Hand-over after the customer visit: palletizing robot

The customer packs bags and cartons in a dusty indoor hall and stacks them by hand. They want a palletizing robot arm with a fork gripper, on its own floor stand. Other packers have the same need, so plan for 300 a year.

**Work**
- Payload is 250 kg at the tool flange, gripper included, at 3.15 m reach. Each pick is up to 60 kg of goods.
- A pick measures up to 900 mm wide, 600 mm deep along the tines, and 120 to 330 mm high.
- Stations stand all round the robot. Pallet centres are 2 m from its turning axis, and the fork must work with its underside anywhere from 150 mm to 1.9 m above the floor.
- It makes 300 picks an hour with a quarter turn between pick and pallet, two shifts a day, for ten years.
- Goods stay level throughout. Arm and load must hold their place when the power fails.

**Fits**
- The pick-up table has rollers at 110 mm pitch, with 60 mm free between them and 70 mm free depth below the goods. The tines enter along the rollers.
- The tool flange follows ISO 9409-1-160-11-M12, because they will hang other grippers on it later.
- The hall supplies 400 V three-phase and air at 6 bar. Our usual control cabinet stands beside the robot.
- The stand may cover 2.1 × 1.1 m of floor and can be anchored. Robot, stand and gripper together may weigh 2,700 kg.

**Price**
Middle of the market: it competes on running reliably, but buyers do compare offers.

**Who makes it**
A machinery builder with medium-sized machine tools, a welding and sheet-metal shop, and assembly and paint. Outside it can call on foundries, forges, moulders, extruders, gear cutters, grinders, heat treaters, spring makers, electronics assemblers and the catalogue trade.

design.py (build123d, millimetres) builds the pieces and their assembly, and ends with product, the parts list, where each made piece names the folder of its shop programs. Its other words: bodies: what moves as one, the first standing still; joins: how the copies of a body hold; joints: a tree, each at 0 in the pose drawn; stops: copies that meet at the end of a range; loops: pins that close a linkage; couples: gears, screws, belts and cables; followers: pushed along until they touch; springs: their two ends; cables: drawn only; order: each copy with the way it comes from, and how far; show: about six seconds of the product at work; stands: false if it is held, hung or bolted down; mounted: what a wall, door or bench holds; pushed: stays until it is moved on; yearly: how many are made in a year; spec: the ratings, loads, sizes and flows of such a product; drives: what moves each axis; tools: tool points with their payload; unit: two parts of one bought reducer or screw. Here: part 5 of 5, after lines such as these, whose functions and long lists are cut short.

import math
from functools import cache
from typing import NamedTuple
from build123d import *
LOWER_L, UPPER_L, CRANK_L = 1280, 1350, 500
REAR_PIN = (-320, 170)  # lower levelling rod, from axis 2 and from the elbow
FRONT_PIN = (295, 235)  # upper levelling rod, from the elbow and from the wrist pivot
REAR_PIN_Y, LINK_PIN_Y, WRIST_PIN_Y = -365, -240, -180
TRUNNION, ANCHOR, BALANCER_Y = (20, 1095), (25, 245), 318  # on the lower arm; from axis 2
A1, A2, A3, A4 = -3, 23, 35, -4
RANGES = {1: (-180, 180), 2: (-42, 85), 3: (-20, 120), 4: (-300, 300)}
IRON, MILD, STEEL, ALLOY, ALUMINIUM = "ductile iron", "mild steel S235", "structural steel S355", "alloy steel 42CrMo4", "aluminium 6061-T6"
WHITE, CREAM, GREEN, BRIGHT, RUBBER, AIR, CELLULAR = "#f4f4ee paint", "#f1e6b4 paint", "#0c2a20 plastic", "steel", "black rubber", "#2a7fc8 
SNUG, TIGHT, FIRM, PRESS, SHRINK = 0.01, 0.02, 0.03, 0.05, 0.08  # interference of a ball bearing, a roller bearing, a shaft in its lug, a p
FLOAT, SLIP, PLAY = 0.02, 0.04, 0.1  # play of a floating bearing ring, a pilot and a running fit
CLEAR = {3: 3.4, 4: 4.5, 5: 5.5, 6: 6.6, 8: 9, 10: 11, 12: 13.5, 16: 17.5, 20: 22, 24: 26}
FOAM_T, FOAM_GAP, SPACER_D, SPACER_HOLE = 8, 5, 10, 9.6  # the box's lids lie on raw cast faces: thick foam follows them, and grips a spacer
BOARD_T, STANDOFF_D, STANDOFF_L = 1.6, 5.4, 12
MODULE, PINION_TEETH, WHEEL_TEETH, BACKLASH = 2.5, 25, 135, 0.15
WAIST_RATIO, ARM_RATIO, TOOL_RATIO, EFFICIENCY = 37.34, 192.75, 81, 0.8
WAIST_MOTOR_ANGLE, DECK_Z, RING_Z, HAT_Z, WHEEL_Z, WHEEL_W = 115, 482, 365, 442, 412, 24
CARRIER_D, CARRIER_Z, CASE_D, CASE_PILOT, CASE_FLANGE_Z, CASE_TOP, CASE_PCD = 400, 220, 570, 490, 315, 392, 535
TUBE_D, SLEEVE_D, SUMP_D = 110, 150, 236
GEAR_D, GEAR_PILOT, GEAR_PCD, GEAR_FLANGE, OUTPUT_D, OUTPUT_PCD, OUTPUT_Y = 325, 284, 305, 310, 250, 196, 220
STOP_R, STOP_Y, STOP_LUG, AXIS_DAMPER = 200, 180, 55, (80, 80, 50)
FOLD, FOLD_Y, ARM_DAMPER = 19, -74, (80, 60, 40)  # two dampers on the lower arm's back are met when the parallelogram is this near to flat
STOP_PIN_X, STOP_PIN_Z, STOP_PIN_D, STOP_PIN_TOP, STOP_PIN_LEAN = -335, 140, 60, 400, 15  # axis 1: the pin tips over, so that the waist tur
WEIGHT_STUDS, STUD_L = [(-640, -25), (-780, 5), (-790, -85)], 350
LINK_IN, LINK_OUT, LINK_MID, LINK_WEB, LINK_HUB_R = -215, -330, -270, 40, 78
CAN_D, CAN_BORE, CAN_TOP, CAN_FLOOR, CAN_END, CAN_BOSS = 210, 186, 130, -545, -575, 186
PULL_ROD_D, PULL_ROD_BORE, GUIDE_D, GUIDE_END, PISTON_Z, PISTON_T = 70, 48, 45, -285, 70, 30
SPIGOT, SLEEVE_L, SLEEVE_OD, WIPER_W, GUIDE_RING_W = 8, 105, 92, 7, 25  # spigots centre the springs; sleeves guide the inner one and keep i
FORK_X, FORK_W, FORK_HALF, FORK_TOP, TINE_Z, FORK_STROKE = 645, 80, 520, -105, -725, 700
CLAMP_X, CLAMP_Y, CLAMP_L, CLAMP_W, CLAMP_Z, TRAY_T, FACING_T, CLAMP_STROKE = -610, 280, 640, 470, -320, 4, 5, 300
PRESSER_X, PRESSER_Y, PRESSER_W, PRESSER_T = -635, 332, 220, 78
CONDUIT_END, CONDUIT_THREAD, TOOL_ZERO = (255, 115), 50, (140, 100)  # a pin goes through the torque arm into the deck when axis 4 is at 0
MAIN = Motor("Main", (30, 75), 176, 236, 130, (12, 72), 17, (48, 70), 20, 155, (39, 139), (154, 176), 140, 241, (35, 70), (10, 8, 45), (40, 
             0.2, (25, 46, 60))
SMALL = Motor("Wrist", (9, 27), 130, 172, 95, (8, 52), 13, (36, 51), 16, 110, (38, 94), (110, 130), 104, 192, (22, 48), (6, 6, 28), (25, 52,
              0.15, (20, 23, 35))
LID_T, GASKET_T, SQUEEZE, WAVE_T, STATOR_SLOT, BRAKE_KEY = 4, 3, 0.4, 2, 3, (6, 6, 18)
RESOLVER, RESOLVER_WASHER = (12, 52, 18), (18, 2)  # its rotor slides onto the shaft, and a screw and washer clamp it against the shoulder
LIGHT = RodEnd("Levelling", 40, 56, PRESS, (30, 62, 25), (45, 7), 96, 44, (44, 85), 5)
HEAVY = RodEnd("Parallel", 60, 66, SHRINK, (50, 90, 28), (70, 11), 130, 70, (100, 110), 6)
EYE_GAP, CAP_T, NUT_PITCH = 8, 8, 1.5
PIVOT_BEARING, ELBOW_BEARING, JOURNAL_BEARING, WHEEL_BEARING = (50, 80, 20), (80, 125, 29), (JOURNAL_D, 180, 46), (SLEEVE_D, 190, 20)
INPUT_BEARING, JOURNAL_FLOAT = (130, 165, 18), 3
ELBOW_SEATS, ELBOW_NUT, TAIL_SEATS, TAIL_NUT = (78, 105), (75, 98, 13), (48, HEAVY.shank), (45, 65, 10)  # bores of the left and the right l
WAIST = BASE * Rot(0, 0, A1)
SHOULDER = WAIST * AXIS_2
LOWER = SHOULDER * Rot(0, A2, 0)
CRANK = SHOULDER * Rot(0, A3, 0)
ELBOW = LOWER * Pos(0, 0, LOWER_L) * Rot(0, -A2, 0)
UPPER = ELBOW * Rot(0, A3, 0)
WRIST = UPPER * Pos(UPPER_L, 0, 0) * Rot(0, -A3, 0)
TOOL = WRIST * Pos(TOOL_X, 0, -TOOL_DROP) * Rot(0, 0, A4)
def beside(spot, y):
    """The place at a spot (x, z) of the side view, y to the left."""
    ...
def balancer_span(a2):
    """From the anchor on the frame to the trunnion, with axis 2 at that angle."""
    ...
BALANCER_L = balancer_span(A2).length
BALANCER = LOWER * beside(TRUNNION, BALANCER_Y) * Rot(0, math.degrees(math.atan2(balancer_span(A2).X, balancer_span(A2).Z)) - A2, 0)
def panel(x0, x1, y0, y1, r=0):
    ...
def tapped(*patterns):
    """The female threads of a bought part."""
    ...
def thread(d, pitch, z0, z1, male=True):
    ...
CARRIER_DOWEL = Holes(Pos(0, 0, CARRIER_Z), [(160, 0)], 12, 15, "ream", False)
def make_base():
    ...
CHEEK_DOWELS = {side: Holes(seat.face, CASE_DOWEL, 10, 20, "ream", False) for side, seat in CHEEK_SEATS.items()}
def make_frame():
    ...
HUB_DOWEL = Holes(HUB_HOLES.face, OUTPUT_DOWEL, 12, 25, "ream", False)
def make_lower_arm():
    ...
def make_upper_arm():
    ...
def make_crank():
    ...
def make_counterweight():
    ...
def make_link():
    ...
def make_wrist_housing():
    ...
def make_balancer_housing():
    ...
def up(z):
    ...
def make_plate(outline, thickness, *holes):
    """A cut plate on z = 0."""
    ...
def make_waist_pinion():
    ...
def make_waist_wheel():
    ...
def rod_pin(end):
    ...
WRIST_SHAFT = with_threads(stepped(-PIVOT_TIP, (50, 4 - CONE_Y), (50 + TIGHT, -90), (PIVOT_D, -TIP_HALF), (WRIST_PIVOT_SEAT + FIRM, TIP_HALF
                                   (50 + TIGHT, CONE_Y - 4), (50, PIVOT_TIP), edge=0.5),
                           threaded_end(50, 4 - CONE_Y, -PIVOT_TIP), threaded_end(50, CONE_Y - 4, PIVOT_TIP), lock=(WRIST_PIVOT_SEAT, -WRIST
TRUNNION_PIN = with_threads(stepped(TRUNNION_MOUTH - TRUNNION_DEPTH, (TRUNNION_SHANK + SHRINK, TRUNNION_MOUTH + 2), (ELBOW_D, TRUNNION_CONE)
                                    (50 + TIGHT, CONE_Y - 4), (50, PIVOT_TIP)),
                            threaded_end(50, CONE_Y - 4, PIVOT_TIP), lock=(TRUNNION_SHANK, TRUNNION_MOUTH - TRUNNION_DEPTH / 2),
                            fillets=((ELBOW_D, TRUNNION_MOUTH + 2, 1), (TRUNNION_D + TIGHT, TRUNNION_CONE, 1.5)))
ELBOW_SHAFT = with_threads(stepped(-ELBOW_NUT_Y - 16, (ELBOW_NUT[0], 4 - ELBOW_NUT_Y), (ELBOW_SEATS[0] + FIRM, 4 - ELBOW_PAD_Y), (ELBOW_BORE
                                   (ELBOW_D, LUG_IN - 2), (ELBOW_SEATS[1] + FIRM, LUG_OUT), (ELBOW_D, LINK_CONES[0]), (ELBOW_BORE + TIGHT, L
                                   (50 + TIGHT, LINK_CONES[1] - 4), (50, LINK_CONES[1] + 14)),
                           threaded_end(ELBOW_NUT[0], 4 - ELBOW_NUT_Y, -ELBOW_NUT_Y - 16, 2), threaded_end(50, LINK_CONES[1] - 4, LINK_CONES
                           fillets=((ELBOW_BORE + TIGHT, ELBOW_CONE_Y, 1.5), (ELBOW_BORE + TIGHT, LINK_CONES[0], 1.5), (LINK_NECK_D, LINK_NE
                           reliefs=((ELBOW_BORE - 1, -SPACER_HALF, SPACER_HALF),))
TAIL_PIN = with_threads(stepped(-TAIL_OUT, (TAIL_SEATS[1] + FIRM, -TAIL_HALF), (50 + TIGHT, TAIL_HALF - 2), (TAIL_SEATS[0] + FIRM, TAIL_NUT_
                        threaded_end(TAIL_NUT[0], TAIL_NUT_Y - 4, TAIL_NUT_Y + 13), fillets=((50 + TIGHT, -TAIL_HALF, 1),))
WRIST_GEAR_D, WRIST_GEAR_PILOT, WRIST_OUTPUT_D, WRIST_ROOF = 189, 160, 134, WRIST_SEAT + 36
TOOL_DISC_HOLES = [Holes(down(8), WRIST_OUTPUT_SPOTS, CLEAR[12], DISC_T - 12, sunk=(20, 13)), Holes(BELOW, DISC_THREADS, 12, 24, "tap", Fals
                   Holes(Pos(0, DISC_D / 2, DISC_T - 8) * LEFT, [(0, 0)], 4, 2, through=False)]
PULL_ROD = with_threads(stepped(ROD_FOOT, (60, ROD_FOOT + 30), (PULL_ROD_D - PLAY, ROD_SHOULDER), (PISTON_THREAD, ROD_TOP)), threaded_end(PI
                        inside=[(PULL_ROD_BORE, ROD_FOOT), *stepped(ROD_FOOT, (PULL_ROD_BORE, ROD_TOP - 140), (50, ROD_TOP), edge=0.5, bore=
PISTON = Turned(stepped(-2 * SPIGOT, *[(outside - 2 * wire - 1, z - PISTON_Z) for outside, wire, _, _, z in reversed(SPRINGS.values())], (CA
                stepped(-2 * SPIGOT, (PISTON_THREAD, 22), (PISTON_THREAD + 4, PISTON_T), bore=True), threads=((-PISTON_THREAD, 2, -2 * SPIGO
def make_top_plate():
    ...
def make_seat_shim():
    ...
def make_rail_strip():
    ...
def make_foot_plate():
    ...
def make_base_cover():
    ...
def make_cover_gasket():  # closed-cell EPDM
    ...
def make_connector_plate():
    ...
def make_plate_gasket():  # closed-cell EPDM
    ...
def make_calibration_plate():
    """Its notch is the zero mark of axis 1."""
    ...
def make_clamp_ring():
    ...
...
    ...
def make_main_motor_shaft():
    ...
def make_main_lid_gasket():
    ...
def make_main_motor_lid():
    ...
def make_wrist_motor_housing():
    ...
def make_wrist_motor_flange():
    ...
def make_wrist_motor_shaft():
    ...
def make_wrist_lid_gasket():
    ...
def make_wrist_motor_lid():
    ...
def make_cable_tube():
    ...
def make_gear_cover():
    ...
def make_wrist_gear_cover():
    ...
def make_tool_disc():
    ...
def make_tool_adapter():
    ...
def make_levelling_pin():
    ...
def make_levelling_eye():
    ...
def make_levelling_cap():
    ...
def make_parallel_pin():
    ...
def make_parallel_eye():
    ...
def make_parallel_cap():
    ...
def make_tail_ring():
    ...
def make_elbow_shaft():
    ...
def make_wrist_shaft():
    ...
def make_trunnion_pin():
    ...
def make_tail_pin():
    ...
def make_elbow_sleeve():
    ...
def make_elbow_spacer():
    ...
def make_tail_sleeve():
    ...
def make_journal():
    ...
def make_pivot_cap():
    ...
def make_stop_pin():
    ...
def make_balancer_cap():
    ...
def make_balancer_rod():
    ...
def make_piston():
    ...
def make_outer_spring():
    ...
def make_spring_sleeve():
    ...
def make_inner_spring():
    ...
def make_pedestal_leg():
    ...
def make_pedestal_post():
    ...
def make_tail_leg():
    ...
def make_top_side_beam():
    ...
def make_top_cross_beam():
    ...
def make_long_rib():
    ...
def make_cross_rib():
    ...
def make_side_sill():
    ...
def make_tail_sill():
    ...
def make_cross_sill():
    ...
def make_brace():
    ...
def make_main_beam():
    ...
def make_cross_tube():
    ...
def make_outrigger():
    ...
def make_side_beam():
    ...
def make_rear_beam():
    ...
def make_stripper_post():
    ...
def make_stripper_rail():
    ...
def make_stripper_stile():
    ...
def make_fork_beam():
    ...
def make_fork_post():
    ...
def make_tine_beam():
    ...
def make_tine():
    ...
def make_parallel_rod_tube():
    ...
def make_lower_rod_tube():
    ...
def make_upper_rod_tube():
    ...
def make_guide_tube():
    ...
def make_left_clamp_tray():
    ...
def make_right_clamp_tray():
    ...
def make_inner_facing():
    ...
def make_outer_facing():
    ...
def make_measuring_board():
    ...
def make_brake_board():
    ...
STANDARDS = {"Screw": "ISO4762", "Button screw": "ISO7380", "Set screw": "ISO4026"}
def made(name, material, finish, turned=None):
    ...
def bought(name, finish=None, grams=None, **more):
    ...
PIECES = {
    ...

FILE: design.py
    **made("Wrist gear cover", IRON, WHITE),
    **made("Tool disc", ALLOY, "blackened steel"),
    **made("Tool adapter", ALUMINIUM, "aluminium"),
    **made("Levelling pin", ALLOY, BRIGHT, rod_pin(LIGHT)),
    **made("Levelling eye", "cast steel", WHITE),
    **made("Levelling cap", ALUMINIUM, WHITE),
    **made("Parallel pin", ALLOY, BRIGHT, rod_pin(HEAVY)),
    **made("Parallel eye", "cast steel", WHITE),
    **made("Parallel cap", ALUMINIUM, WHITE),
    **made("Tail ring", ALUMINIUM, WHITE),
    **made("Elbow shaft", ALLOY, BRIGHT, ELBOW_SHAFT),
    **made("Wrist shaft", ALLOY, BRIGHT, WRIST_SHAFT),
    **made("Trunnion pin", ALLOY, BRIGHT, TRUNNION_PIN),
    **made("Tail pin", ALLOY, BRIGHT, TAIL_PIN),
    **made("Elbow sleeve", "steel C45", BRIGHT),
    **made("Elbow spacer", "steel C45", BRIGHT),
    **made("Tail sleeve", "steel C45", BRIGHT),
    **made("Journal", "steel C45", BRIGHT),
    **made("Pivot cap", ALUMINIUM, WHITE),
    **made("Stop pin", STEEL, "zinc steel"),
    **made("Balancer cap", STEEL, WHITE),
    **made("Balancer rod", STEEL, "chrome", PULL_ROD),
    **made("Piston", "steel C45", BRIGHT, PISTON),
    **made("Outer spring", "spring steel", "blackened steel"),
    **made("Spring sleeve", "PA6", "white plastic"),
    **made("Inner spring", "spring steel", "blackened steel"),
    **made("Pedestal leg", MILD, CREAM),
    **made("Pedestal post", MILD, CREAM),
    **made("Tail leg", MILD, CREAM),
    **made("Top side beam", MILD, CREAM),
    **made("Top cross beam", MILD, CREAM),
    **made("Long rib", MILD, CREAM),
    **made("Cross rib", MILD, CREAM),
    **made("Side sill", MILD, CREAM),
    **made("Tail sill", MILD, CREAM),
    **made("Cross sill", MILD, CREAM),
    **made("Brace", MILD, CREAM),
    **made("Main beam", MILD, CREAM),
    **made("Cross tube", MILD, CREAM),
    **made("Outrigger", MILD, CREAM),
    **made("Side beam", MILD, CREAM),
    **made("Rear beam", MILD, CREAM),
    **made("Stripper post", MILD, CREAM),
    **made("Stripper rail", MILD, CREAM),
    **made("Stripper stile", MILD, CREAM),
    **made("Fork beam", MILD, CREAM),
    **made("Fork post", MILD, CREAM),
    **made("Tine beam", MILD, CREAM),
    **made("Tine", MILD, CREAM),
    **made("Parallel rod tube", STEEL, WHITE),
    **made("Lower rod tube", STEEL, WHITE),
    **made("Upper rod tube", STEEL, WHITE),
    **made("Guide tube", STEEL, BRIGHT),
    **made("Rail strip", MILD, CREAM),
    **made("Top plate", MILD, CREAM),
    **made("Seat shim", MILD, BRIGHT),
    **made("Foot plate", MILD, CREAM),
    **made("Deck plate", MILD, CREAM),
    **made("Valve shelf", MILD, CREAM),
    **made("End plate", MILD, CREAM),
    **made("Carriage plate", MILD, CREAM),
    **made("Carriage gusset", MILD, CREAM),
    **made("Foot gusset", MILD, CREAM),
    **made("Rod lug", MILD, CREAM),
    **made("Clamp hanger", MILD, CREAM),
    **made("Hanger rib", MILD, CREAM),
    **made("Post gusset", MILD, CREAM),
    **made("Hose mast", MILD, CREAM),
    **made("Post cap", MILD, CREAM),
    **made("Stripper panel", MILD, CREAM),
    **made("Nose plate", MILD, CREAM),
    **made("Lifting loop", MILD, CREAM),
    **made("Sensor tab", MILD, CREAM),
    **made("Tube cap", MILD, CREAM),
    **made("Leg cap", MILD, CREAM),
    **made("Tine cap", MILD, CREAM),
    **made("Cylinder bracket", MILD, CREAM),
    **made("Cylinder cradle", MILD, CREAM),
    **made("Base cover", MILD, WHITE),
    **made("Connector plate", MILD, WHITE),
    **made("Calibration plate", MILD, WHITE),
    **made("Clamp ring", MILD, WHITE),
    **made("Conduit mast", MILD, WHITE),
    **made("Torque arm", MILD, WHITE),
    **made("Cover gasket", "foam", RUBBER),
    **made("Plate gasket", "foam", RUBBER),
    **made("Left clamp tray", "aluminium 5052-H32", CREAM),
    **made("Right clamp tray", "aluminium 5052-H32", CREAM),
    **made("Inner facing", "rubber NBR", GREEN),
    **made("Outer facing", "rubber NBR", GREEN),
    **made("Measuring board", "FR4", "green plastic"),
    **made("Brake board", "FR4", "green plastic"),
    "Waist reducer case": bought("hollow cycloidal reducer RV-500C, 37.34:1, 4900 N m", WHITE, 72000),
    "Waist reducer carrier": bought("hollow cycloidal reducer RV-500C, 37.34:1, 4900 N m", WHITE, 82000, threads=tapped(WAIST_CARRIER_HOLES)),
    "Waist input gear": bought("hollow cycloidal reducer RV-500C, 37.34:1, 4900 N m", WHITE, 6000, threads=tapped(WAIST_INPUT_HOLES)),
    "Arm reducer case": bought("cycloidal reducer RV-500N, 192.75:1, 4900 N m", BRIGHT, 16000),
    "Arm reducer carrier": bought("cycloidal reducer RV-500N, 192.75:1, 4900 N m", BRIGHT, 40000),
    "Arm input gear": bought("cycloidal reducer RV-500N, 192.75:1, 4900 N m", BRIGHT, 1100),
    "Wrist reducer case": bought("cycloidal reducer RV-100N, 81:1, 1000 N m", "blackened steel", 4500),
    "Wrist reducer carrier": bought("cycloidal reducer RV-100N, 81:1, 1000 N m", "blackened steel", 9000, threads=tapped(WRIST_CARRIER_HOLES)),
    "Wrist input gear": bought("cycloidal reducer RV-100N, 81:1, 1000 N m", "blackened steel", 350),
    "Main stator": bought("frameless servo motor 400 V, 4.7 kW, 30 N m, 17 A, 3300 rpm at most, with thermistor", "copper", 7700),
    "Main rotor": bought("frameless servo motor 400 V, 4.7 kW, 30 N m, 17 A, 3300 rpm at most, with thermistor", BRIGHT, 6100),
    "Main brake body": bought("spring-applied brake 24 V, 48 N m, 25 W", "blackened steel", 2300, threads=tapped(resolver_holes(MAIN))),
    "Main brake disc": bought("spring-applied brake 24 V, 48 N m, 25 W", "blackened steel", 300),
    "Main motor O-ring": bought("ORING 126.8x2"),
    "Main wave spring": bought("wave spring for a ball bearing of 62, free height 4, 200 N at 2", BRIGHT, 5),
    "Main key": bought("parallel key DIN 6885 A 10x8x45", BRIGHT, 27),
    "Wrist stator": bought("frameless servo motor 400 V, 2 kW, 9 N m, 6 A, 4500 rpm at most, with thermistor", "copper", 3000),
    "Wrist rotor": bought("frameless servo motor 400 V, 2 kW, 9 N m, 6 A, 4500 rpm at most, with thermistor", BRIGHT, 1000),
    "Wrist brake body": bought("spring-applied brake 24 V, 14 N m, 16 W", "blackened steel", 950, threads=tapped(resolver_holes(SMALL))),
    "Wrist brake disc": bought("spring-applied brake 24 V, 14 N m, 16 W", "blackened steel", 120),
    "Wrist motor O-ring": bought("ORING 91.8x2"),
    "Wrist wave spring": bought("wave spring for a ball bearing of 47, free height 3.5, 130 N at 2", BRIGHT, 3),
    "Wrist key": bought("parallel key DIN 6885 A 6x6x28", BRIGHT, 8),
    "Brake key": bought("parallel key DIN 6885 A 6x6x18", BRIGHT, 5),
    "Resolver stator": bought("frameless resolver size 21, 7 V, 10 kHz", BRIGHT, 160),
    "Resolver rotor": bought("frameless resolver size 21, 7 V, 10 kHz", BRIGHT, 80),
    "Main front bearing inner": bought("ball bearing 6208-2RS", BRIGHT, 166),
    "Main front bearing outer": bought("ball bearing 6208-2RS", BRIGHT, 204),
    "Main rear bearing inner": bought("ball bearing 6206-2RS", BRIGHT, 90),
    "Main rear bearing outer": bought("ball bearing 6206-2RS", BRIGHT, 110),
    "Wrist front bearing inner": bought("ball bearing 6205-2RS", BRIGHT, 58),
    "Wrist front bearing outer": bought("ball bearing 6205-2RS", BRIGHT, 72),
    "Wrist rear bearing inner": bought("ball bearing 6204-2RS", BRIGHT, 50),
    "Wrist rear bearing outer": bought("ball bearing 6204-2RS", BRIGHT, 61),
    "Wheel bearing inner": bought("ball bearing 61830", BRIGHT, 540),
    "Wheel bearing outer": bought("ball bearing 61830", BRIGHT, 660),
    "Journal bearing inner": bought("sealed spherical roller bearing 23024", BRIGHT, 1845),
    "Journal bearing outer": bought("sealed spherical roller bearing 23024", BRIGHT, 2255),
    "Elbow bearing inner": bought("taper roller bearing 32016", BRIGHT, 572),
    "Elbow bearing outer": bought("taper roller bearing 32016", BRIGHT, 698),
    "Pivot bearing inner": bought("taper roller bearing 32010", BRIGHT, 171),
    "Pivot bearing outer": bought("taper roller bearing 32010", BRIGHT, 209),
    "Input bearing inner": bought("ball bearing 61826", BRIGHT, 420),
    "Input bearing outer": bought("ball bearing 61826", BRIGHT, 510),
    "Levelling bearing inner": bought("sealed spherical roller bearing BS2-2206", BRIGHT, 153),
    "Levelling bearing outer": bought("sealed spherical roller bearing BS2-2206", BRIGHT, 187),
    "Parallel bearing inner": bought("sealed spherical roller bearing BS2-2210", BRIGHT, 315),
    "Parallel bearing outer": bought("sealed spherical roller bearing BS2-2210", BRIGHT, 385),
    "Main shaft seal": bought("radial lip seal 40x55x7", RUBBER, 12, material="rubber NBR"),
    "Wrist shaft seal": bought("radial lip seal 25x40x7", RUBBER, 8, material="rubber NBR"),
    "Tube seal": bought("radial lip seal 110x130x12", RUBBER, 70, material="rubber NBR"),
    "Elbow seal": bought("radial lip seal 100x125x12", RUBBER, 75, material="rubber NBR"),
    "Rod wiper": bought("rod wiper in a steel cage 70x80x7", RUBBER, 22, material="rubber NBR"),
    "Wrist seal": bought("radial lip seal 60x72x8", RUBBER, 17, material="rubber NBR"),
    "Sump O-ring": bought("ORING 251x3"),
    "Waist O-ring": bought("ORING 485.2x3"),
    "Arm O-ring": bought("ORING 279.2x3"),
    "Wrist O-ring": bought("ORING 155.2x3"),
    "Lock nut M30": bought("shaft nut DIN 981 KM6, M30x1.5", BRIGHT, 43, threads=[thread(30, 1.5, 0, 7, False)]),
    "Lock nut M45": bought("shaft nut DIN 981 KM9, M45x1.5", BRIGHT, 120, threads=[thread(TAIL_NUT[0], 1.5, 0, TAIL_NUT[2], False)]),
    "Lock nut M50": bought("shaft nut DIN 981 KM10, M50x1.5", BRIGHT, 150, threads=[thread(50, 1.5, 0, 11, False)]),
    "Lock nut M75": bought("shaft nut DIN 981 KM15, M75x2", BRIGHT, 300, threads=[thread(ELBOW_NUT[0], 2, 0, ELBOW_NUT[2], False)]),
    "Panel nut M16": bought("thin brass nut M16x1.5", "chrome", 5, threads=[thread(16, 1.5, 0, 4, False)]),
    "Panel nut M25": bought("thin brass nut M25x1.5", "chrome", 9, threads=[thread(25, 1.5, 0, 4, False)]),
    "Panel nut M50": bought("thin brass nut M50x1.5", "chrome", 25, threads=[thread(CONDUIT_THREAD, 1.5, 0, 5, False)]),
    "Nut M6": bought("ISO7040 M6"),
    "Nut M8": bought("ISO7040 M8"),
    "Nut M10": bought("ISO7040 M10"),
    "Nut M16": bought("ISO10511 M16x1.5"),
    "Nut M20": bought("ISO7040 M20"),
    "Dowel 10x35": bought("diamond locating pin, hardened, shank 10 m6 x 20, head 9.94 x 15", BRIGHT, 17),
    "Dowel 12x25": bought("diamond locating pin, hardened, shank 12 m6 x 15, head 11.94 x 10", BRIGHT, 18),
    "Dowel 12x30": bought("diamond locating pin, hardened, shank 12 m6 x 25, head 11.94 x 5", BRIGHT, 24),
    "Dowel 12x35": bought("diamond locating pin, hardened, shank 12 m6 x 12, head 11.94 x 23", BRIGHT, 21),
    "Dowel 20x40": bought("ISO2338 20x40"),
    "Weight stud": bought("ROD M20x350"),
    "Standoff": bought("blind self-clinching standoff M3x12", "zinc steel", 2, threads=[thread(3, 0.5, STANDOFF_L, 4, False)]),
    "Lid spacer": bought("spacer sleeve 6.4x10x5", "zinc steel", 2),
    "Sealing screw M16x130": bought("socket cap screw M16x130, class 12.9, zinc flake, with a sealing ring let into its head", "zinc steel", 235, threads=[thread(16, 2, -86, -130)]),
    "Cable holder": bought("split cable clamp for three lines, with rubber inserts", "black plastic", 30),
    "Waist gland": bought("split cable gland for six lines, with rubber inserts", "black plastic", 380),
    "Bulkhead gland": bought("split cable entry plate for six lines, with rubber inserts and a moulded-on gasket, IP65", "black plastic", 210),
    "Cable clip": bought("cable clip 14 with a rubber liner", "black plastic", 12),
    "Grease nipple": bought("grease nipple DIN 71412 M10x1 with pressure shut-off", "zinc steel", 6, threads=[thread(10, 1, 0, -6)]),
    "Pinion washer": bought("shaft end washer 11x44x4", BRIGHT, 45),
    "Resolver washer": bought("large washer ISO 7094, 5.5x18x2", "zinc steel", 4),
    "Guide ring": bought("plain bush 70x80x25", "bronze", 250, material="phosphor bronze"),
    "Guide bush": bought("plain bush 45x50x30", "bronze", 95, material="phosphor bronze"),
    "Axis damper": bought("polyurethane block buffer 80x80x50 on a steel plate, 2.5 kJ", CELLULAR, 600),
    "Arm damper": bought("polyurethane block buffer 80x60x40 on a steel plate, 1.5 kJ", CELLULAR, 400),
    "Buffer": bought("rubber buffer 25x20 with an M8 stud", RUBBER, 25, threads=[thread(8, 1.25, 0, -20)]),
    "Oil plug": bought("magnetic oil plug M20x1.5 with seal", "blackened steel", 40, threads=[thread(20, 1.5, 0, -12)]),
    "Breather plug": bought("breather plug with filter, M20x1.5", "light grey plastic", 8, threads=[thread(20, 1.5, 0, -8)]),
    "Wrist oil plug": bought("screw plug DIN 908 M10x1 with seal", "blackened steel", 8, threads=[thread(10, 1, 0, -8)]),
    "Main motor socket": bought("keyed hybrid motor socket M40, 70 A, with its plug, on M25x1.5", "black plastic", 260, threads=[thread(MAIN.socket[0], 1.5, 0, -9)]),
    "Wrist motor socket": bought("keyed hybrid motor socket M23, 30 A, with its plug, on M20x1.5", "black plastic", 90, threads=[thread(SMALL.socket[0], 1.5, 0, -9)]),
    "Power socket": bought("keyed rectangular power socket size 24 B with gasket: five 2-pole modules of 70 A, a 4-pole one of 40 A, and earth", "chrome", 520),
    "Signal socket": bought("keyed 12-pole signal socket, M25x1.5", "chrome", 90, threads=[thread(25, 1.5, 0, -16)]),
    "Tool socket": bought("keyed 19-pole tool socket, M25x1.5", "chrome", 90, threads=[thread(25, 1.5, 0, -16)]),
    "Air bulkhead": bought("push-in bulkhead union for 12 mm air hose, M16x1.5", "chrome", 35, threads=[thread(16, 1.5, 0, -16)]),
    "Brake button": bought("sealed push button switch 24 V 5 A in a guard collar, M16x1.5", "black plastic", 18, threads=[thread(16, 1.5, 0, -22)]),
    "Load sensor": bought("diffuse light sensor 24 V with its lens in the threaded nose, M16x1.5", "chrome", 40, threads=[thread(16, 1.5, 0, -12)]),
    "Battery pack": bought("lithium battery pack 7.2 V in its case, with fuse and plug", "black plastic", 160, threads=tapped(BOX_HOLES)),
    "Connector box": bought("industrial connector housing with 19-pole insert and air coupling", "grey paint", 450, threads=tapped(BOX_HOLES)),
    "Conduit clamp": bought("conduit holder for size 45", "black plastic", 260, threads=tapped(MAST_CLAMP_HOLES)),
    "Conduit fitting": bought("conduit fitting for size 45, M50x1.5", "black plastic", 70, threads=[thread(CONDUIT_THREAD, 1.5, 0, -12)]),
    "Swivel rotor": bought("hollow tool swivel, bore 204: an air passage for 10 bar and a slip ring of 12 poles, 4 A", "aluminium", 1900, threads=tapped(ROTOR_HOLES)),
    "Swivel stator": bought("hollow tool swivel, bore 204: an air passage for 10 bar and a slip ring of 12 poles, 4 A", "aluminium", 3100, threads=tapped(STATOR_HOLES)),
    "Shoulder screw": bought("shoulder screw ISO 7379 8x12, M6", "blackened steel", 12, threads=[thread(6, 1, 0, -11)]),
    "Valve island": bought("valve island 24 V: four 5/2 valves with check valves, regulator, a second regulator for the clamps' pressing side, set to 1 bar, pressure switch, vacuum ejector and eight inputs", "light grey paint", 2100, threads=tapped(VALVE_HOLES)),
    "Guide rail": bought("linear guide size 25, 1180 long", "dark grey paint", 3700),
    "Guide carriage": bought("linear guide size 25, 1180 long", BRIGHT, 510, threads=tapped(BLOCK_HOLES)),
    "Rail bed": bought("steel-filled epoxy casting resin for guideways", "grey plastic", 235, material="resin"),
    "Carriage bed": bought("steel-filled epoxy casting resin for guideways", "grey plastic", 17, material="resin"),
    "Fork cylinder barrel": bought("pneumatic cylinder ISO 15552, bore 50, stroke 700, with extended rod and coupling", "aluminium", 3300, threads=tapped(RAM_HOLES)),
    "Fork cylinder rod": bought("pneumatic cylinder ISO 15552, bore 50, stroke 700, with extended rod and coupling", "chrome", 2900, threads=[thread(16, 1.5, FORK_X + FORK_W - RAM_FRONT, FORK_X + FORK_W - RAM_FRONT + 30)]),
    "Clamp cylinder body": bought("guided pneumatic cylinder, bore 50, stroke 300", "aluminium", 6200, threads=tapped(*PRESSER_HOLES)),
    "Clamp cylinder slide": bought("guided pneumatic cylinder, bore 50, stroke 300", "aluminium", 4300, threads=tapped(PRESSER_FOOT_HOLES)),
    "Cylinder switch": bought("magnetic cylinder switch 24 V with clamp screw", "black plastic", 8),
    "Suction cup": bought("bellows suction cup 50 on a hollow M10 stud with a push-in tee", RUBBER, 35, threads=[thread(10, 1.5, 0, 18)]),

    **{name: {"bought": f"{STANDARDS[kind]} {size}", "finish": "zinc steel"} for name in PLACES for kind, _, size in [name.rpartition(" ")] if kind in STANDARDS},
    "Screw M24x90": bought("socket cap screw M24x90, class 8.8", "zinc steel", 465, threads=[thread(24, 3, 0, -90)]),
}


def copies(name, piece):
    return [place * piece for place in PLACES[name]]


if __name__ == "__main__":
    assembly = Compound(children=[
        *copies("Base", make_base()),  # Base
        *copies("Frame", make_frame()),  # Frame
        *copies("Lower arm", make_lower_arm()),  # Lower arm
        *copies("Upper arm", make_upper_arm()),  # Upper arm
        *copies("Crank", make_crank()),  # Crank
        *copies("Link", make_link()),  # Link
        *copies("Wrist housing", make_wrist_housing()),  # Wrist housing
        *copies("Balancer housing", make_balancer_housing()),  # Balancer housing
        *copies("Counterweight", make_counterweight()),  # Counterweight
        *copies("Main motor housing", make_main_motor_housing()),  # Main motor housing
        *copies("Main motor flange", make_main_motor_flange()),  # Main motor flange
        *copies("Main motor shaft", make_main_motor_shaft()),  # Main motor shaft
        *copies("Main lid gasket", make_main_lid_gasket()),  # Main lid gasket
        *copies("Main motor lid", make_main_motor_lid()),  # Main motor lid
        *copies("Wrist motor housing", make_wrist_motor_housing()),  # Wrist motor housing
        *copies("Wrist motor flange", make_wrist_motor_flange()),  # Wrist motor flange
        *copies("Wrist motor shaft", make_wrist_motor_shaft()),  # Wrist motor shaft
        *copies("Wrist lid gasket", make_wrist_lid_gasket()),  # Wrist lid gasket
        *copies("Wrist motor lid", make_wrist_motor_lid()),  # Wrist motor lid
        *copies("Waist pinion", make_waist_pinion()),  # Waist pinion
        *copies("Waist wheel", make_waist_wheel()),  # Waist wheel
        *copies("Cable tube", make_cable_tube()),  # Cable tube
        *copies("Gear cover", make_gear_cover()),  # Gear cover
        *copies("Wrist gear cover", make_wrist_gear_cover()),  # Wrist gear cover
        *copies("Tool disc", make_tool_disc()),  # Tool disc
        *copies("Tool adapter", make_tool_adapter()),  # Tool adapter
        *copies("Levelling pin", make_levelling_pin()),  # Levelling pin
        *copies("Levelling eye", make_levelling_eye()),  # Levelling eye
        *copies("Levelling cap", make_levelling_cap()),  # Levelling cap
        *copies("Parallel pin", make_parallel_pin()),  # Parallel pin
        *copies("Parallel eye", make_parallel_eye()),  # Parallel eye
        *copies("Parallel cap", make_parallel_cap()),  # Parallel cap
        *copies("Tail ring", make_tail_ring()),  # Tail ring
        *copies("Elbow shaft", make_elbow_shaft()),  # Elbow shaft
        *copies("Wrist shaft", make_wrist_shaft()),  # Wrist shaft
        *copies("Trunnion pin", make_trunnion_pin()),  # Trunnion pin
        *copies("Tail pin", make_tail_pin()),  # Tail pin
        *copies("Elbow sleeve", make_elbow_sleeve()),  # Elbow sleeve
        *copies("Elbow spacer", make_elbow_spacer()),  # Elbow spacer
        *copies("Tail sleeve", make_tail_sleeve()),  # Tail sleeve
        *copies("Journal", make_journal()),  # Journal
        *copies("Pivot cap", make_pivot_cap()),  # Pivot cap
        *copies("Stop pin", make_stop_pin()),  # Stop pin
        *copies("Balancer cap", make_balancer_cap()),  # Balancer cap
        *copies("Balancer rod", make_balancer_rod()),  # Balancer rod
        *copies("Piston", make_piston()),  # Piston
        *copies("Outer spring", make_outer_spring()),  # Outer spring
        *copies("Spring sleeve", make_spring_sleeve()),  # Spring sleeve
        *copies("Inner spring", make_inner_spring()),  # Inner spring
        *copies("Pedestal leg", make_pedestal_leg()),  # Pedestal leg
        *copies("Pedestal post", make_pedestal_post()),  # Pedestal post
        *copies("Tail leg", make_tail_leg()),  # Tail leg
        *copies("Top side beam", make_top_side_beam()),  # Top side beam
        *copies("Top cross beam", make_top_cross_beam()),  # Top cross beam
        *copies("Long rib", make_long_rib()),  # Long rib
        *copies("Cross rib", make_cross_rib()),  # Cross rib
        *copies("Side sill", make_side_sill()),  # Side sill
        *copies("Tail sill", make_tail_sill()),  # Tail sill
        *copies("Cross sill", make_cross_sill()),  # Cross sill
        *copies("Brace", make_brace()),  # Brace
        *copies("Main beam", make_main_beam()),  # Main beam
        *copies("Cross tube", make_cross_tube()),  # Cross tube
        *copies("Outrigger", make_outrigger()),  # Outrigger
        *copies("Side beam", make_side_beam()),  # Side beam
        *copies("Rear beam", make_rear_beam()),  # Rear beam
        *copies("Stripper post", make_stripper_post()),  # Stripper post
        *copies("Stripper rail", make_stripper_rail()),  # Stripper rail
        *copies("Stripper stile", make_stripper_stile()),  # Stripper stile
        *copies("Fork beam", make_fork_beam()),  # Fork beam
        *copies("Fork post", make_fork_post()),  # Fork post
        *copies("Tine beam", make_tine_beam()),  # Tine beam
        *copies("Tine", make_tine()),  # Tine
        *copies("Parallel rod tube", make_parallel_rod_tube()),  # Parallel rod tube
        *copies("Lower rod tube", make_lower_rod_tube()),  # Lower rod tube
        *copies("Upper rod tube", make_upper_rod_tube()),  # Upper rod tube
        *copies("Guide tube", make_guide_tube()),  # Guide tube
        *copies("Rail strip", make_rail_strip()),  # Rail strip
        *copies("Top plate", make_top_plate()),  # Top plate
        *copies("Seat shim", make_seat_shim()),  # Seat shim
        *copies("Foot plate", make_foot_plate()),  # Foot plate
        *copies("Deck plate", make_deck_plate()),  # Deck plate
        *copies("Valve shelf", make_valve_shelf()),  # Valve shelf
        *copies("End plate", make_end_plate()),  # End plate
        *copies("Carriage plate", make_carriage_plate()),  # Carriage plate
        *copies("Carriage gusset", make_carriage_gusset()),  # Carriage gusset
        *copies("Foot gusset", make_foot_gusset()),  # Foot gusset
        *copies("Rod lug", make_rod_lug()),  # Rod lug
        *copies("Clamp hanger", make_clamp_hanger()),  # Clamp hanger
        *copies("Hanger rib", make_hanger_rib()),  # Hanger rib
        *copies("Post gusset", make_post_gusset()),  # Post gusset
        *copies("Hose mast", make_hose_mast()),  # Hose mast
        *copies("Post cap", make_post_cap()),  # Post cap
        *copies("Stripper panel", make_stripper_panel()),  # Stripper panel
        *copies("Nose plate", make_nose_plate()),  # Nose plate
        *copies("Lifting loop", make_lifting_loop()),  # Lifting loop
        *copies("Sensor tab", make_sensor_tab()),  # Sensor tab
        *copies("Tube cap", make_tube_cap()),  # Tube cap
        *copies("Leg cap", make_leg_cap()),  # Leg cap
        *copies("Tine cap", make_tine_cap()),  # Tine cap
        *copies("Cylinder bracket", make_cylinder_bracket()),  # Cylinder bracket
        *copies("Cylinder cradle", make_cylinder_cradle()),  # Cylinder cradle
        *copies("Base cover", make_base_cover()),  # Base cover
        *copies("Connector plate", make_connector_plate()),  # Connector plate
        *copies("Calibration plate", make_calibration_plate()),  # Calibration plate
        *copies("Clamp ring", make_clamp_ring()),  # Clamp ring
        *copies("Conduit mast", make_conduit_mast()),  # Conduit mast
        *copies("Torque arm", make_torque_arm()),  # Torque arm
        *copies("Cover gasket", make_cover_gasket()),  # Cover gasket
        *copies("Plate gasket", make_plate_gasket()),  # Plate gasket
        *copies("Left clamp tray", make_left_clamp_tray()),  # Left clamp tray
        *copies("Right clamp tray", make_right_clamp_tray()),  # Right clamp tray
        *copies("Inner facing", make_inner_facing()),  # Inner facing
        *copies("Outer facing", make_outer_facing()),  # Outer facing
        *copies("Measuring board", make_measuring_board()),  # Measuring board
        *copies("Brake board", make_brake_board()),  # Brake board
        *copies("Waist reducer case", make_waist_case()),  # Waist reducer case
        *copies("Waist reducer carrier", make_waist_carrier()),  # Waist reducer carrier
        *copies("Waist input gear", make_waist_input()),  # Waist input gear
        *copies("Arm reducer case", make_arm_case()),  # Arm reducer case
        *copies("Arm reducer carrier", make_arm_carrier()),  # Arm reducer carrier
        *copies("Arm input gear", make_input_gear(MAIN, 55, 95)),  # Arm input gear
        *copies("Wrist reducer case", make_wrist_case()),  # Wrist reducer case
        *copies("Wrist reducer carrier", make_wrist_carrier()),  # Wrist reducer carrier
        *copies("Wrist input gear", make_input_gear(SMALL, 36, 70)),  # Wrist input gear
        *copies("Main stator", make_stator(MAIN)),  # Main stator
        *copies("Main rotor", make_bush(*MAIN.rotor, *MAIN.stack)),  # Main rotor
        *copies("Main brake body", make_brake_body(MAIN)),  # Main brake body
        *copies("Main brake disc", make_brake_disc(MAIN)),  # Main brake disc
        *copies("Main motor O-ring", make_o_ring(MAIN.pilot - 3.2, 2)),  # Main motor O-ring
        *copies("Main wave spring", make_ring(MAIN.rear[1] - 8, MAIN.rear[1] - 1, 0, WAVE_T)),  # Main wave spring
        *copies("Main key", make_key(MAIN.key)),  # Main key
        *copies("Wrist stator", make_stator(SMALL)),  # Wrist stator
        *copies("Wrist rotor", make_bush(*SMALL.rotor, *SMALL.stack)),  # Wrist rotor
        *copies("Wrist brake body", make_brake_body(SMALL)),  # Wrist brake body
        *copies("Wrist brake disc", make_brake_disc(SMALL)),  # Wrist brake disc
        *copies("Wrist motor O-ring", make_o_ring(SMALL.pilot - 3.2, 2)),  # Wrist motor O-ring
        *copies("Wrist wave spring", make_ring(SMALL.rear[1] - 8, SMALL.rear[1] - 1, 0, WAVE_T)),  # Wrist wave spring
        *copies("Wrist key", make_key(SMALL.key)),  # Wrist key
        *copies("Brake key", make_key(BRAKE_KEY)),  # Brake key
        *copies("Resolver stator", make_resolver_stator()),  # Resolver stator
        *copies("Resolver rotor", make_bush(RESOLVER[0], 32, 0, RESOLVER[2])),  # Resolver rotor
        *copies("Main front bearing inner", make_race(MAIN.front, False)),  # Main front bearing inner
        *copies("Main front bearing outer", make_race(MAIN.front, True)),  # Main front bearing outer
        *copies("Main rear bearing inner", make_race(MAIN.rear, False)),  # Main rear bearing inner
        *copies("Main rear bearing outer", make_race(MAIN.rear, True)),  # Main rear bearing outer
        *copies("Wrist front bearing inner", make_race(SMALL.front, False)),  # Wrist front bearing inner
        *copies("Wrist front bearing outer", make_race(SMALL.front, True)),  # Wrist front bearing outer
        *copies("Wrist rear bearing inner", make_race(SMALL.rear, False)),  # Wrist rear bearing inner
        *copies("Wrist rear bearing outer", make_race(SMALL.rear, True)),  # Wrist rear bearing outer
        *copies("Wheel bearing inner", make_race(WHEEL_BEARING, False)),  # Wheel bearing inner
        *copies("Wheel bearing outer", make_race(WHEEL_BEARING, True)),  # Wheel bearing outer
        *copies("Journal bearing inner", make_race(JOURNAL_BEARING, False)),  # Journal bearing inner
        *copies("Journal bearing outer", make_race(JOURNAL_BEARING, True)),  # Journal bearing outer
        *copies("Elbow bearing inner", make_race(ELBOW_BEARING, False)),  # Elbow bearing inner
        *copies("Elbow bearing outer", make_race(ELBOW_BEARING, True)),  # Elbow bearing outer
        *copies("Pivot bearing inner", make_race(PIVOT_BEARING, False)),  # Pivot bearing inner
        *copies("Pivot bearing outer", make_race(PIVOT_BEARING, True)),  # Pivot bearing outer
        *copies("Input bearing inner", make_race(INPUT_BEARING, False)),  # Input bearing inner
        *copies("Input bearing outer", make_race(INPUT_BEARING, True)),  # Input bearing outer
        *copies("Levelling bearing inner", make_race(LIGHT.bearing, False)),  # Levelling bearing inner
        *copies("Levelling bearing outer", make_race(LIGHT.bearing, True)),  # Levelling bearing outer
        *copies("Parallel bearing inner", make_race(HEAVY.bearing, False)),  # Parallel bearing inner
        *copies("Parallel bearing outer", make_race(HEAVY.bearing, True)),  # Parallel bearing outer
        *copies("Main shaft seal", make_lip_seal(40, 55, 7)),  # Main shaft seal
        *copies("Wrist shaft seal", make_lip_seal(25, 40, 7)),  # Wrist shaft seal
        *copies("Tube seal", make_lip_seal(110, 130, 12)),  # Tube seal
        *copies("Elbow seal", make_lip_seal(100, 125, 12)),  # Elbow seal
        *copies("Rod wiper", make_lip_seal(PULL_ROD_D - PLAY, PULL_ROD_D + 10, WIPER_W)),  # Rod wiper
        *copies("Wrist seal", make_lip_seal(60, 72, 8)),  # Wrist seal
        *copies("Sump O-ring", make_o_ring(SUMP_D + 15, 3)),  # Sump O-ring
        *copies("Waist O-ring", make_o_ring(CASE_PILOT - 4.8, 3)),  # Waist O-ring
        *copies("Arm O-ring", make_o_ring(GEAR_PILOT - 4.8, 3)),  # Arm O-ring
        *copies("Wrist O-ring", make_o_ring(WRIST_GEAR_PILOT - 4.8, 3)),  # Wrist O-ring
        *copies("Lock nut M30", make_lock_nut(30, 45, 7)),  # Lock nut M30
        *copies("Lock nut M45", make_lock_nut(*TAIL_NUT)),  # Lock nut M45
        *copies("Lock nut M50", make_lock_nut(50, 70, 11)),  # Lock nut M50
        *copies("Lock nut M75", make_lock_nut(*ELBOW_NUT)),  # Lock nut M75
        *copies("Panel nut M16", make_nut(16, 21, 4)),  # Panel nut M16
        *copies("Panel nut M25", make_nut(25, 30, 4)),  # Panel nut M25
        *copies("Panel nut M50", make_nut(CONDUIT_THREAD, 58, 5)),  # Panel nut M50
        *copies("Nut M6", make_insert_nut(6, 10, 5.2)),  # Nut M6
        *copies("Nut M8", make_insert_nut(8, 13, 6.8)),  # Nut M8
        *copies("Nut M10", make_insert_nut(10, 16, 8.4)),  # Nut M10
        *copies("Nut M16", make_insert_nut(16, 24, 14.8)),  # Nut M16
        *copies("Nut M20", make_insert_nut(20, 30, 18)),  # Nut M20
        *copies("Dowel 10x35", make_diamond_pin(CHEEK_DOWELS[1], 35)),  # Dowel 10x35

        *copies("Dowel 12x25", make_diamond_pin(CARRIER_DOWEL, 25)),  # Dowel 12x25
        *copies("Dowel 12x30", make_diamond_pin(HUB_DOWEL, 30)),  # Dowel 12x30
        *copies("Dowel 12x35", make_diamond_pin(TOOL_DISC_HOLES[2], 35)),  # Dowel 12x35
        *copies("Dowel 20x40", make_dowel(20, 40)),  # Dowel 20x40
        *copies("Weight stud", make_round([(0, -STUD_L), (20, -STUD_L), (20, 0), (0, 0)])),  # Weight stud
        *copies("Standoff", make_round([(0, 0), (STANDOFF_D + PRESS, 0), (STANDOFF_D + PRESS, STANDOFF_L), (3, STANDOFF_L), (3, 3), (0, 3)])),  # Standoff
        *copies("Lid spacer", make_ring(6.4, SPACER_D, 0, FOAM_GAP)),  # Lid spacer
        *copies("Sealing screw M16x130", make_cap_screw(16, 130)),  # Sealing screw M16x130
        *copies("Cable holder", make_cable_holder()),  # Cable holder
        *copies("Waist gland", make_waist_gland()),  # Waist gland
        *copies("Bulkhead gland", make_bulkhead_gland()),  # Bulkhead gland
        *copies("Cable clip", make_cable_clip()),  # Cable clip
        *copies("Grease nipple", make_grease_nipple()),  # Grease nipple
        *copies("Pinion washer", make_ring(CLEAR[10], 44, 0, 4)),  # Pinion washer
        *copies("Resolver washer", make_ring(CLEAR[5], RESOLVER_WASHER[0], 0, RESOLVER_WASHER[1])),  # Resolver washer
        *copies("Guide ring", make_guide_ring()),  # Guide ring
        *copies("Guide bush", make_bush(GUIDE_D, 50 + PRESS, 0, 30)),  # Guide bush
        *copies("Axis damper", make_damper(AXIS_DAMPER)),  # Axis damper
        *copies("Arm damper", make_damper(ARM_DAMPER)),  # Arm damper
        *copies("Buffer", make_buffer()),  # Buffer
        *copies("Oil plug", make_fitting(20, 16, 7, 12)),  # Oil plug
        *copies("Breather plug", make_fitting(20, 16, 7, 8)),  # Breather plug
        *copies("Wrist oil plug", make_socket_plug()),  # Wrist oil plug
        *copies("Main motor socket", make_fitting(*MAIN.socket, 9)),  # Main motor socket
        *copies("Wrist motor socket", make_fitting(*SMALL.socket, 9)),  # Wrist motor socket
        *copies("Power socket", make_power_socket()),  # Power socket
        *copies("Signal socket", make_fitting(25, 26, 30, 16)),  # Signal socket
        *copies("Tool socket", make_fitting(25, 26, 30, 16)),  # Tool socket
        *copies("Air bulkhead", make_fitting(16, 17, 22, 16)),  # Air bulkhead
        *copies("Brake button", make_fitting(16, 14, 10, 22)),  # Brake button
        *copies("Load sensor", make_fitting(16, 16, 40, 12)),  # Load sensor
        *copies("Battery pack", make_box(40, 100, 26, BOX_HOLES)),  # Battery pack
        *copies("Connector box", make_box(56, 125, 50, BOX_HOLES)),  # Connector box
        *copies("Conduit clamp", make_conduit_clamp()),  # Conduit clamp
        *copies("Conduit fitting", make_conduit_fitting()),  # Conduit fitting
        *copies("Swivel rotor", make_swivel_rotor()),  # Swivel rotor
        *copies("Swivel stator", make_swivel_stator()),  # Swivel stator
        *copies("Shoulder screw", make_shoulder_screw()),  # Shoulder screw
        *copies("Valve island", make_valve_island()),  # Valve island
        *copies("Guide rail", make_rail()),  # Guide rail
        *copies("Guide carriage", make_carriage()),  # Guide carriage
        *copies("Rail bed", make_rail_bed()),  # Rail bed
        *copies("Carriage bed", make_carriage_bed()),  # Carriage bed
        *copies("Fork cylinder barrel", make_ram_barrel()),  # Fork cylinder barrel
        *copies("Fork cylinder rod", make_ram_rod()),  # Fork cylinder rod
        *copies("Clamp cylinder body", make_presser_body()),  # Clamp cylinder body
        *copies("Clamp cylinder slide", make_presser_slide()),  # Clamp cylinder slide
        *copies("Cylinder switch", make_plate(panel(-SWITCH[0] / 2, SWITCH[0] / 2, -SWITCH[1] / 2, SWITCH[1] / 2), SWITCH[2])),  # Cylinder switch
        *copies("Suction cup", make_suction_cup()),  # Suction cup
        *copies("Button screw M6x12", make_button_screw(6, 12)),  # Button screw M6x12
        *copies("Button screw M8x16", make_button_screw(8, 16)),  # Button screw M8x16
        *copies("Screw M3x8", make_cap_screw(3, 8)),  # Screw M3x8
        *copies("Screw M4x8", make_cap_screw(4, 8)),  # Screw M4x8
        *copies("Screw M4x10", make_cap_screw(4, 10)),  # Screw M4x10
        *copies("Screw M5x16", make_cap_screw(5, 16)),  # Screw M5x16
        *copies("Screw M5x40", make_cap_screw(5, 40)),  # Screw M5x40
        *copies("Screw M6x12", make_cap_screw(6, 12)),  # Screw M6x12
        *copies("Screw M6x16", make_cap_screw(6, 16)),  # Screw M6x16
        *copies("Screw M6x20", make_cap_screw(6, 20)),  # Screw M6x20
        *copies("Screw M6x25", make_cap_screw(6, 25)),  # Screw M6x25
        *copies("Screw M6x40", make_cap_screw(6, 40)),  # Screw M6x40
        *copies("Screw M6x50", make_cap_screw(6, 50)),  # Screw M6x50
        *copies("Screw M8x16", make_cap_screw(8, 16)),  # Screw M8x16
        *copies("Screw M8x20", make_cap_screw(8, 20)),  # Screw M8x20
        *copies("Screw M8x25", make_cap_screw(8, 25)),  # Screw M8x25
        *copies("Screw M8x30", make_cap_screw(8, 30)),  # Screw M8x30
        *copies("Screw M8x35", make_cap_screw(8, 35)),  # Screw M8x35
        *copies("Screw M10x25", make_cap_screw(10, 25)),  # Screw M10x25
        *copies("Screw M10x45", make_cap_screw(10, 45)),  # Screw M10x45
        *copies("Screw M12x30", make_cap_screw(12, 30)),  # Screw M12x30
        *copies("Screw M12x35", make_cap_screw(12, 35)),  # Screw M12x35
        *copies("Screw M12x40", make_cap_screw(12, 40)),  # Screw M12x40
        *copies("Screw M12x45", make_cap_screw(12, 45)),  # Screw M12x45
        *copies("Screw M12x70", make_cap_screw(12, 70)),  # Screw M12x70
        *copies("Screw M12x100", make_cap_screw(12, 100)),  # Screw M12x100
        *copies("Screw M16x60", make_cap_screw(16, 60)),  # Screw M16x60
        *copies("Screw M24x90", make_cap_screw(24, 90)),  # Screw M24x90
        *copies("Set screw M6x10", make_set_screw(6, 10)),  # Set screw M6x10
        *copies("Set screw M10x20", make_set_screw(10, 20)),  # Set screw M10x20
        *copies("Set screw M12x16", make_set_screw(12, 16)),  # Set screw M12x16
        *copies("Set screw M16x40", make_set_screw(16, 40)),  # Set screw M16x40
    ])


def hinge(name, on_body, moves, frame, axis=(0, 1, 0), **more):
    return {"name": name, "type": "hinge", "on": on_body, "moves": moves, "at": at(frame), "axis": way(frame, *axis), **more}


def slide(name, on_body, moves, frame, axis, travel, **more):
    return {"name": name, "type": "slide", "on": on_body, "moves": moves, "at": at(frame), "axis": way(frame, *axis), "range": travel, **more}


def loop(first, second, frame):
    return {"between": [first, second], "at": at(frame), "axis": way(frame, 0, 1, 0)}


def travel_of(axis, pose):
    return [end - pose for end in RANGES[axis]]


def servo(axis, m, ratio, speed):
    rated, peak = (round(torque * ratio * EFFICIENCY, -1) for torque in m.torque)
    return {"joint": f"axis {axis}", "by": MOTORS[axis]["by"], "rated": rated, "peak": peak, "speed": speed, "brake": True}


UPRIGHT, UPPER_ROD_Y, LOWER_ROD_Y = (0, 0, 1), LINK_PIN_Y + EYE_GAP + LIGHT.width / 2, REAR_PIN_Y - EYE_GAP - LIGHT.width / 2
SPANS = [balancer_span(a).length - BALANCER_L for a in range(RANGES[2][0], RANGES[2][1] + 1)]

product = {
    "name": "Four-axis palletizing robot with fork gripper",
    "yearly": 300,
    "pieces": PIECES,
    "bodies": BODIES,
    "joins": JOINS,
    # The controller keeps the angle between the arms within 20 to 160 degrees, and the gripper clear of the arm, the base and the pedestal:
    # with axis 3 beyond -15 degrees, the clamp cylinders don't pass under the upper arm.
    # Behind its limits stand the stop pin of axis 1, the dampers of axes 2 and 3 on the frame, and those between the arms.
    "joints": [
        hinge("axis 1", "base", "frame", WAIST * up(CASE_FLANGE_Z), UPRIGHT, range=travel_of(1, A1)),
        hinge("axis 2", "frame", "lower arm", SHOULDER, range=travel_of(2, A2), after={"axis 3": -10}),
        hinge("axis 3", "frame", "crank", SHOULDER, range=travel_of(3, A3), after={"axis 2": 27}),
        hinge("elbow", "lower arm", "upper arm", ELBOW),
        hinge("wrist pivot", "upper arm", "wrist", WRIST),
        hinge("axis 4", "wrist", "tool", TOOL, UPRIGHT, range=travel_of(4, A4)),
        hinge("crank pin", "crank", "parallel rod", CRANK * Pos(-CRANK_L, 0, 0)),
        hinge("link pivot", "upper arm", "link", ELBOW * Pos(0, LINK_MID, 0)),
        hinge("horn pin", "frame", "lower rod", SHOULDER * beside(REAR_PIN, LOWER_ROD_Y)),
        hinge("link pin", "link", "upper rod", ELBOW * beside(FRONT_PIN, UPPER_ROD_Y)),
        hinge("trunnion", "lower arm", "balancer", LOWER * beside(TRUNNION, 0)),
        slide("balancer stroke", "balancer", "balancer rod", BALANCER * up(CAN_END), (0, 0, -1), [min(SPANS), max(SPANS)]),
        hinge("waist wheel", "frame", "waist wheel", WAIST * up(HAT_Z), UPRIGHT),
        hinge("stop pin", "base", "stop pin", STOP_PIVOT, (1, 0, 0), range=[0, 2 * STOP_PIN_LEAN]),
        *[hinge(f"rotor {axis}", m["body"], f"rotor {axis}", m["place"] * up(80), UPRIGHT) for axis, m in MOTORS.items()],
        slide("fork", "tool", "fork", RAM, (0, 0, -1), [0, FORK_STROKE]),
        *[slide(f"{name} clamp", "tool", f"{name} clamp", TOOL * Pos(PRESSER_X, side * PRESSER_Y, PRESSER_END), (0, 0, -1), [0, CLAMP_STROKE]) for side, name in ((1, "left"), (-1, "right"))],
    ],
    "loops": [
        loop("parallel rod", "upper arm", UPPER * Pos(-CRANK_L, 0, 0)),
        loop("lower rod", "link", ELBOW * beside(REAR_PIN, LOWER_ROD_Y)),
        loop("upper rod", "wrist", WRIST * beside(FRONT_PIN, UPPER_ROD_Y)),
        loop("balancer rod", "frame", SHOULDER * beside(ANCHOR, BALANCER_Y)),
    ],
    "couples": [
        {"follows": "waist wheel", "drive": "axis 1", "ratio": -WAIST_RATIO, "between": [waist_input, waist_carrier], "unit": True},
        {"follows": "rotor 1", "drive": "waist wheel", "ratio": -WHEEL_TEETH / PINION_TEETH, "between": [MOTORS[1]["pinion"], wheel]},
        {"follows": "rotor 2", "drive": "axis 2", "ratio": ARM_RATIO, "between": [MOTORS[2]["pinion"], carriers[2]], "unit": True},
        {"follows": "rotor 3", "drive": "axis 3", "ratio": -ARM_RATIO, "between": [MOTORS[3]["pinion"], carriers[3]], "unit": True},
        {"follows": "rotor 4", "drive": "axis 4", "ratio": TOOL_RATIO, "between": [MOTORS[4]["pinion"], wrist_carrier], "unit": True},
    ],
    "springs": [{"copy": name, "from": ["balancer", at(BALANCER, z=CAN_FLOOR)], "to": ["balancer rod", at(BALANCER, z=top)]} for name, top in springs.items()],
    "stops": [{"joint": joint, "at": end, "between": pair[::-1]} for joint, pair, stroke in (("fork", ram, FORK_STROKE), *((f"{name} clamp", pair, CLAMP_STROKE) for name, pair in pressers.items()))
              for end in (0, stroke)] + [{"joint": "stop pin", "at": end, "between": [stop_pin, base]} for end in (0, 2 * STOP_PIN_LEAN)],
    "followers": [{"joint": "stop pin", "between": [stop_pin, frame], "pushed": True}],
    # With 250 kg at the flange, axis 2 holds 9.3 kN m at most, of which the balancer leaves it 4.3, and axis 3 holds 4.0; each brake holds 9.25.
    "drives": [
        servo(1, MAIN, WAIST_RATIO * WHEEL_TEETH / PINION_TEETH, 95), servo(2, MAIN, ARM_RATIO, 95), servo(3, MAIN, ARM_RATIO, 95), servo(4, SMALL, TOOL_RATIO, 240),
        {"joint": "fork", "by": ram, "rated": 820, "peak": 990, "speed": 500},  # bore 50, rod side, at 5 and 6 bar
        *[{"joint": f"{name} clamp", "by": pair, "rated": 820, "peak": 990, "speed": 300} for name, pair in pressers.items()],  # as they rise; at 1 bar they press with 196
    ],
    "tools": [{"on": tool_disc, "at": at(TOOL), "payload_kg": 250}],
    "cables": CABLES,
    "order": ORDER,
    "stands": False,
    "mounted": [f"Foot plate-{k + 1}" for k in range(len(PLACES["Foot plate"]))],
    "show": [
        {"move": {"axis 2": 22, "axis 3": 8, "axis 4": 4}, "seconds": 1},
        {"move": {"fork": FORK_STROKE}, "seconds": 0.9},
        {"move": {"left clamp": 200, "right clamp": 200}, "seconds": 0.6},
        {"move": {"axis 2": -15, "axis 3": -28}, "seconds": 0.9},
        {"move": {"axis 1": -75, "axis 4": -75}, "seconds": 1.1},
        {"move": {"axis 2": 30, "axis 3": 5}, "seconds": 0.9},
        {"move": {"fork": 0, "left clamp": 0, "right clamp": 0}, "seconds": 0.9},
        {"move": {"axis 1": 0, "axis 2": 0, "axis 3": 0, "axis 4": 0}, "seconds": 1.1},
    ],
    "spec": {"grams": 2_440_000, "volts": 400, "watts": 3200},
}
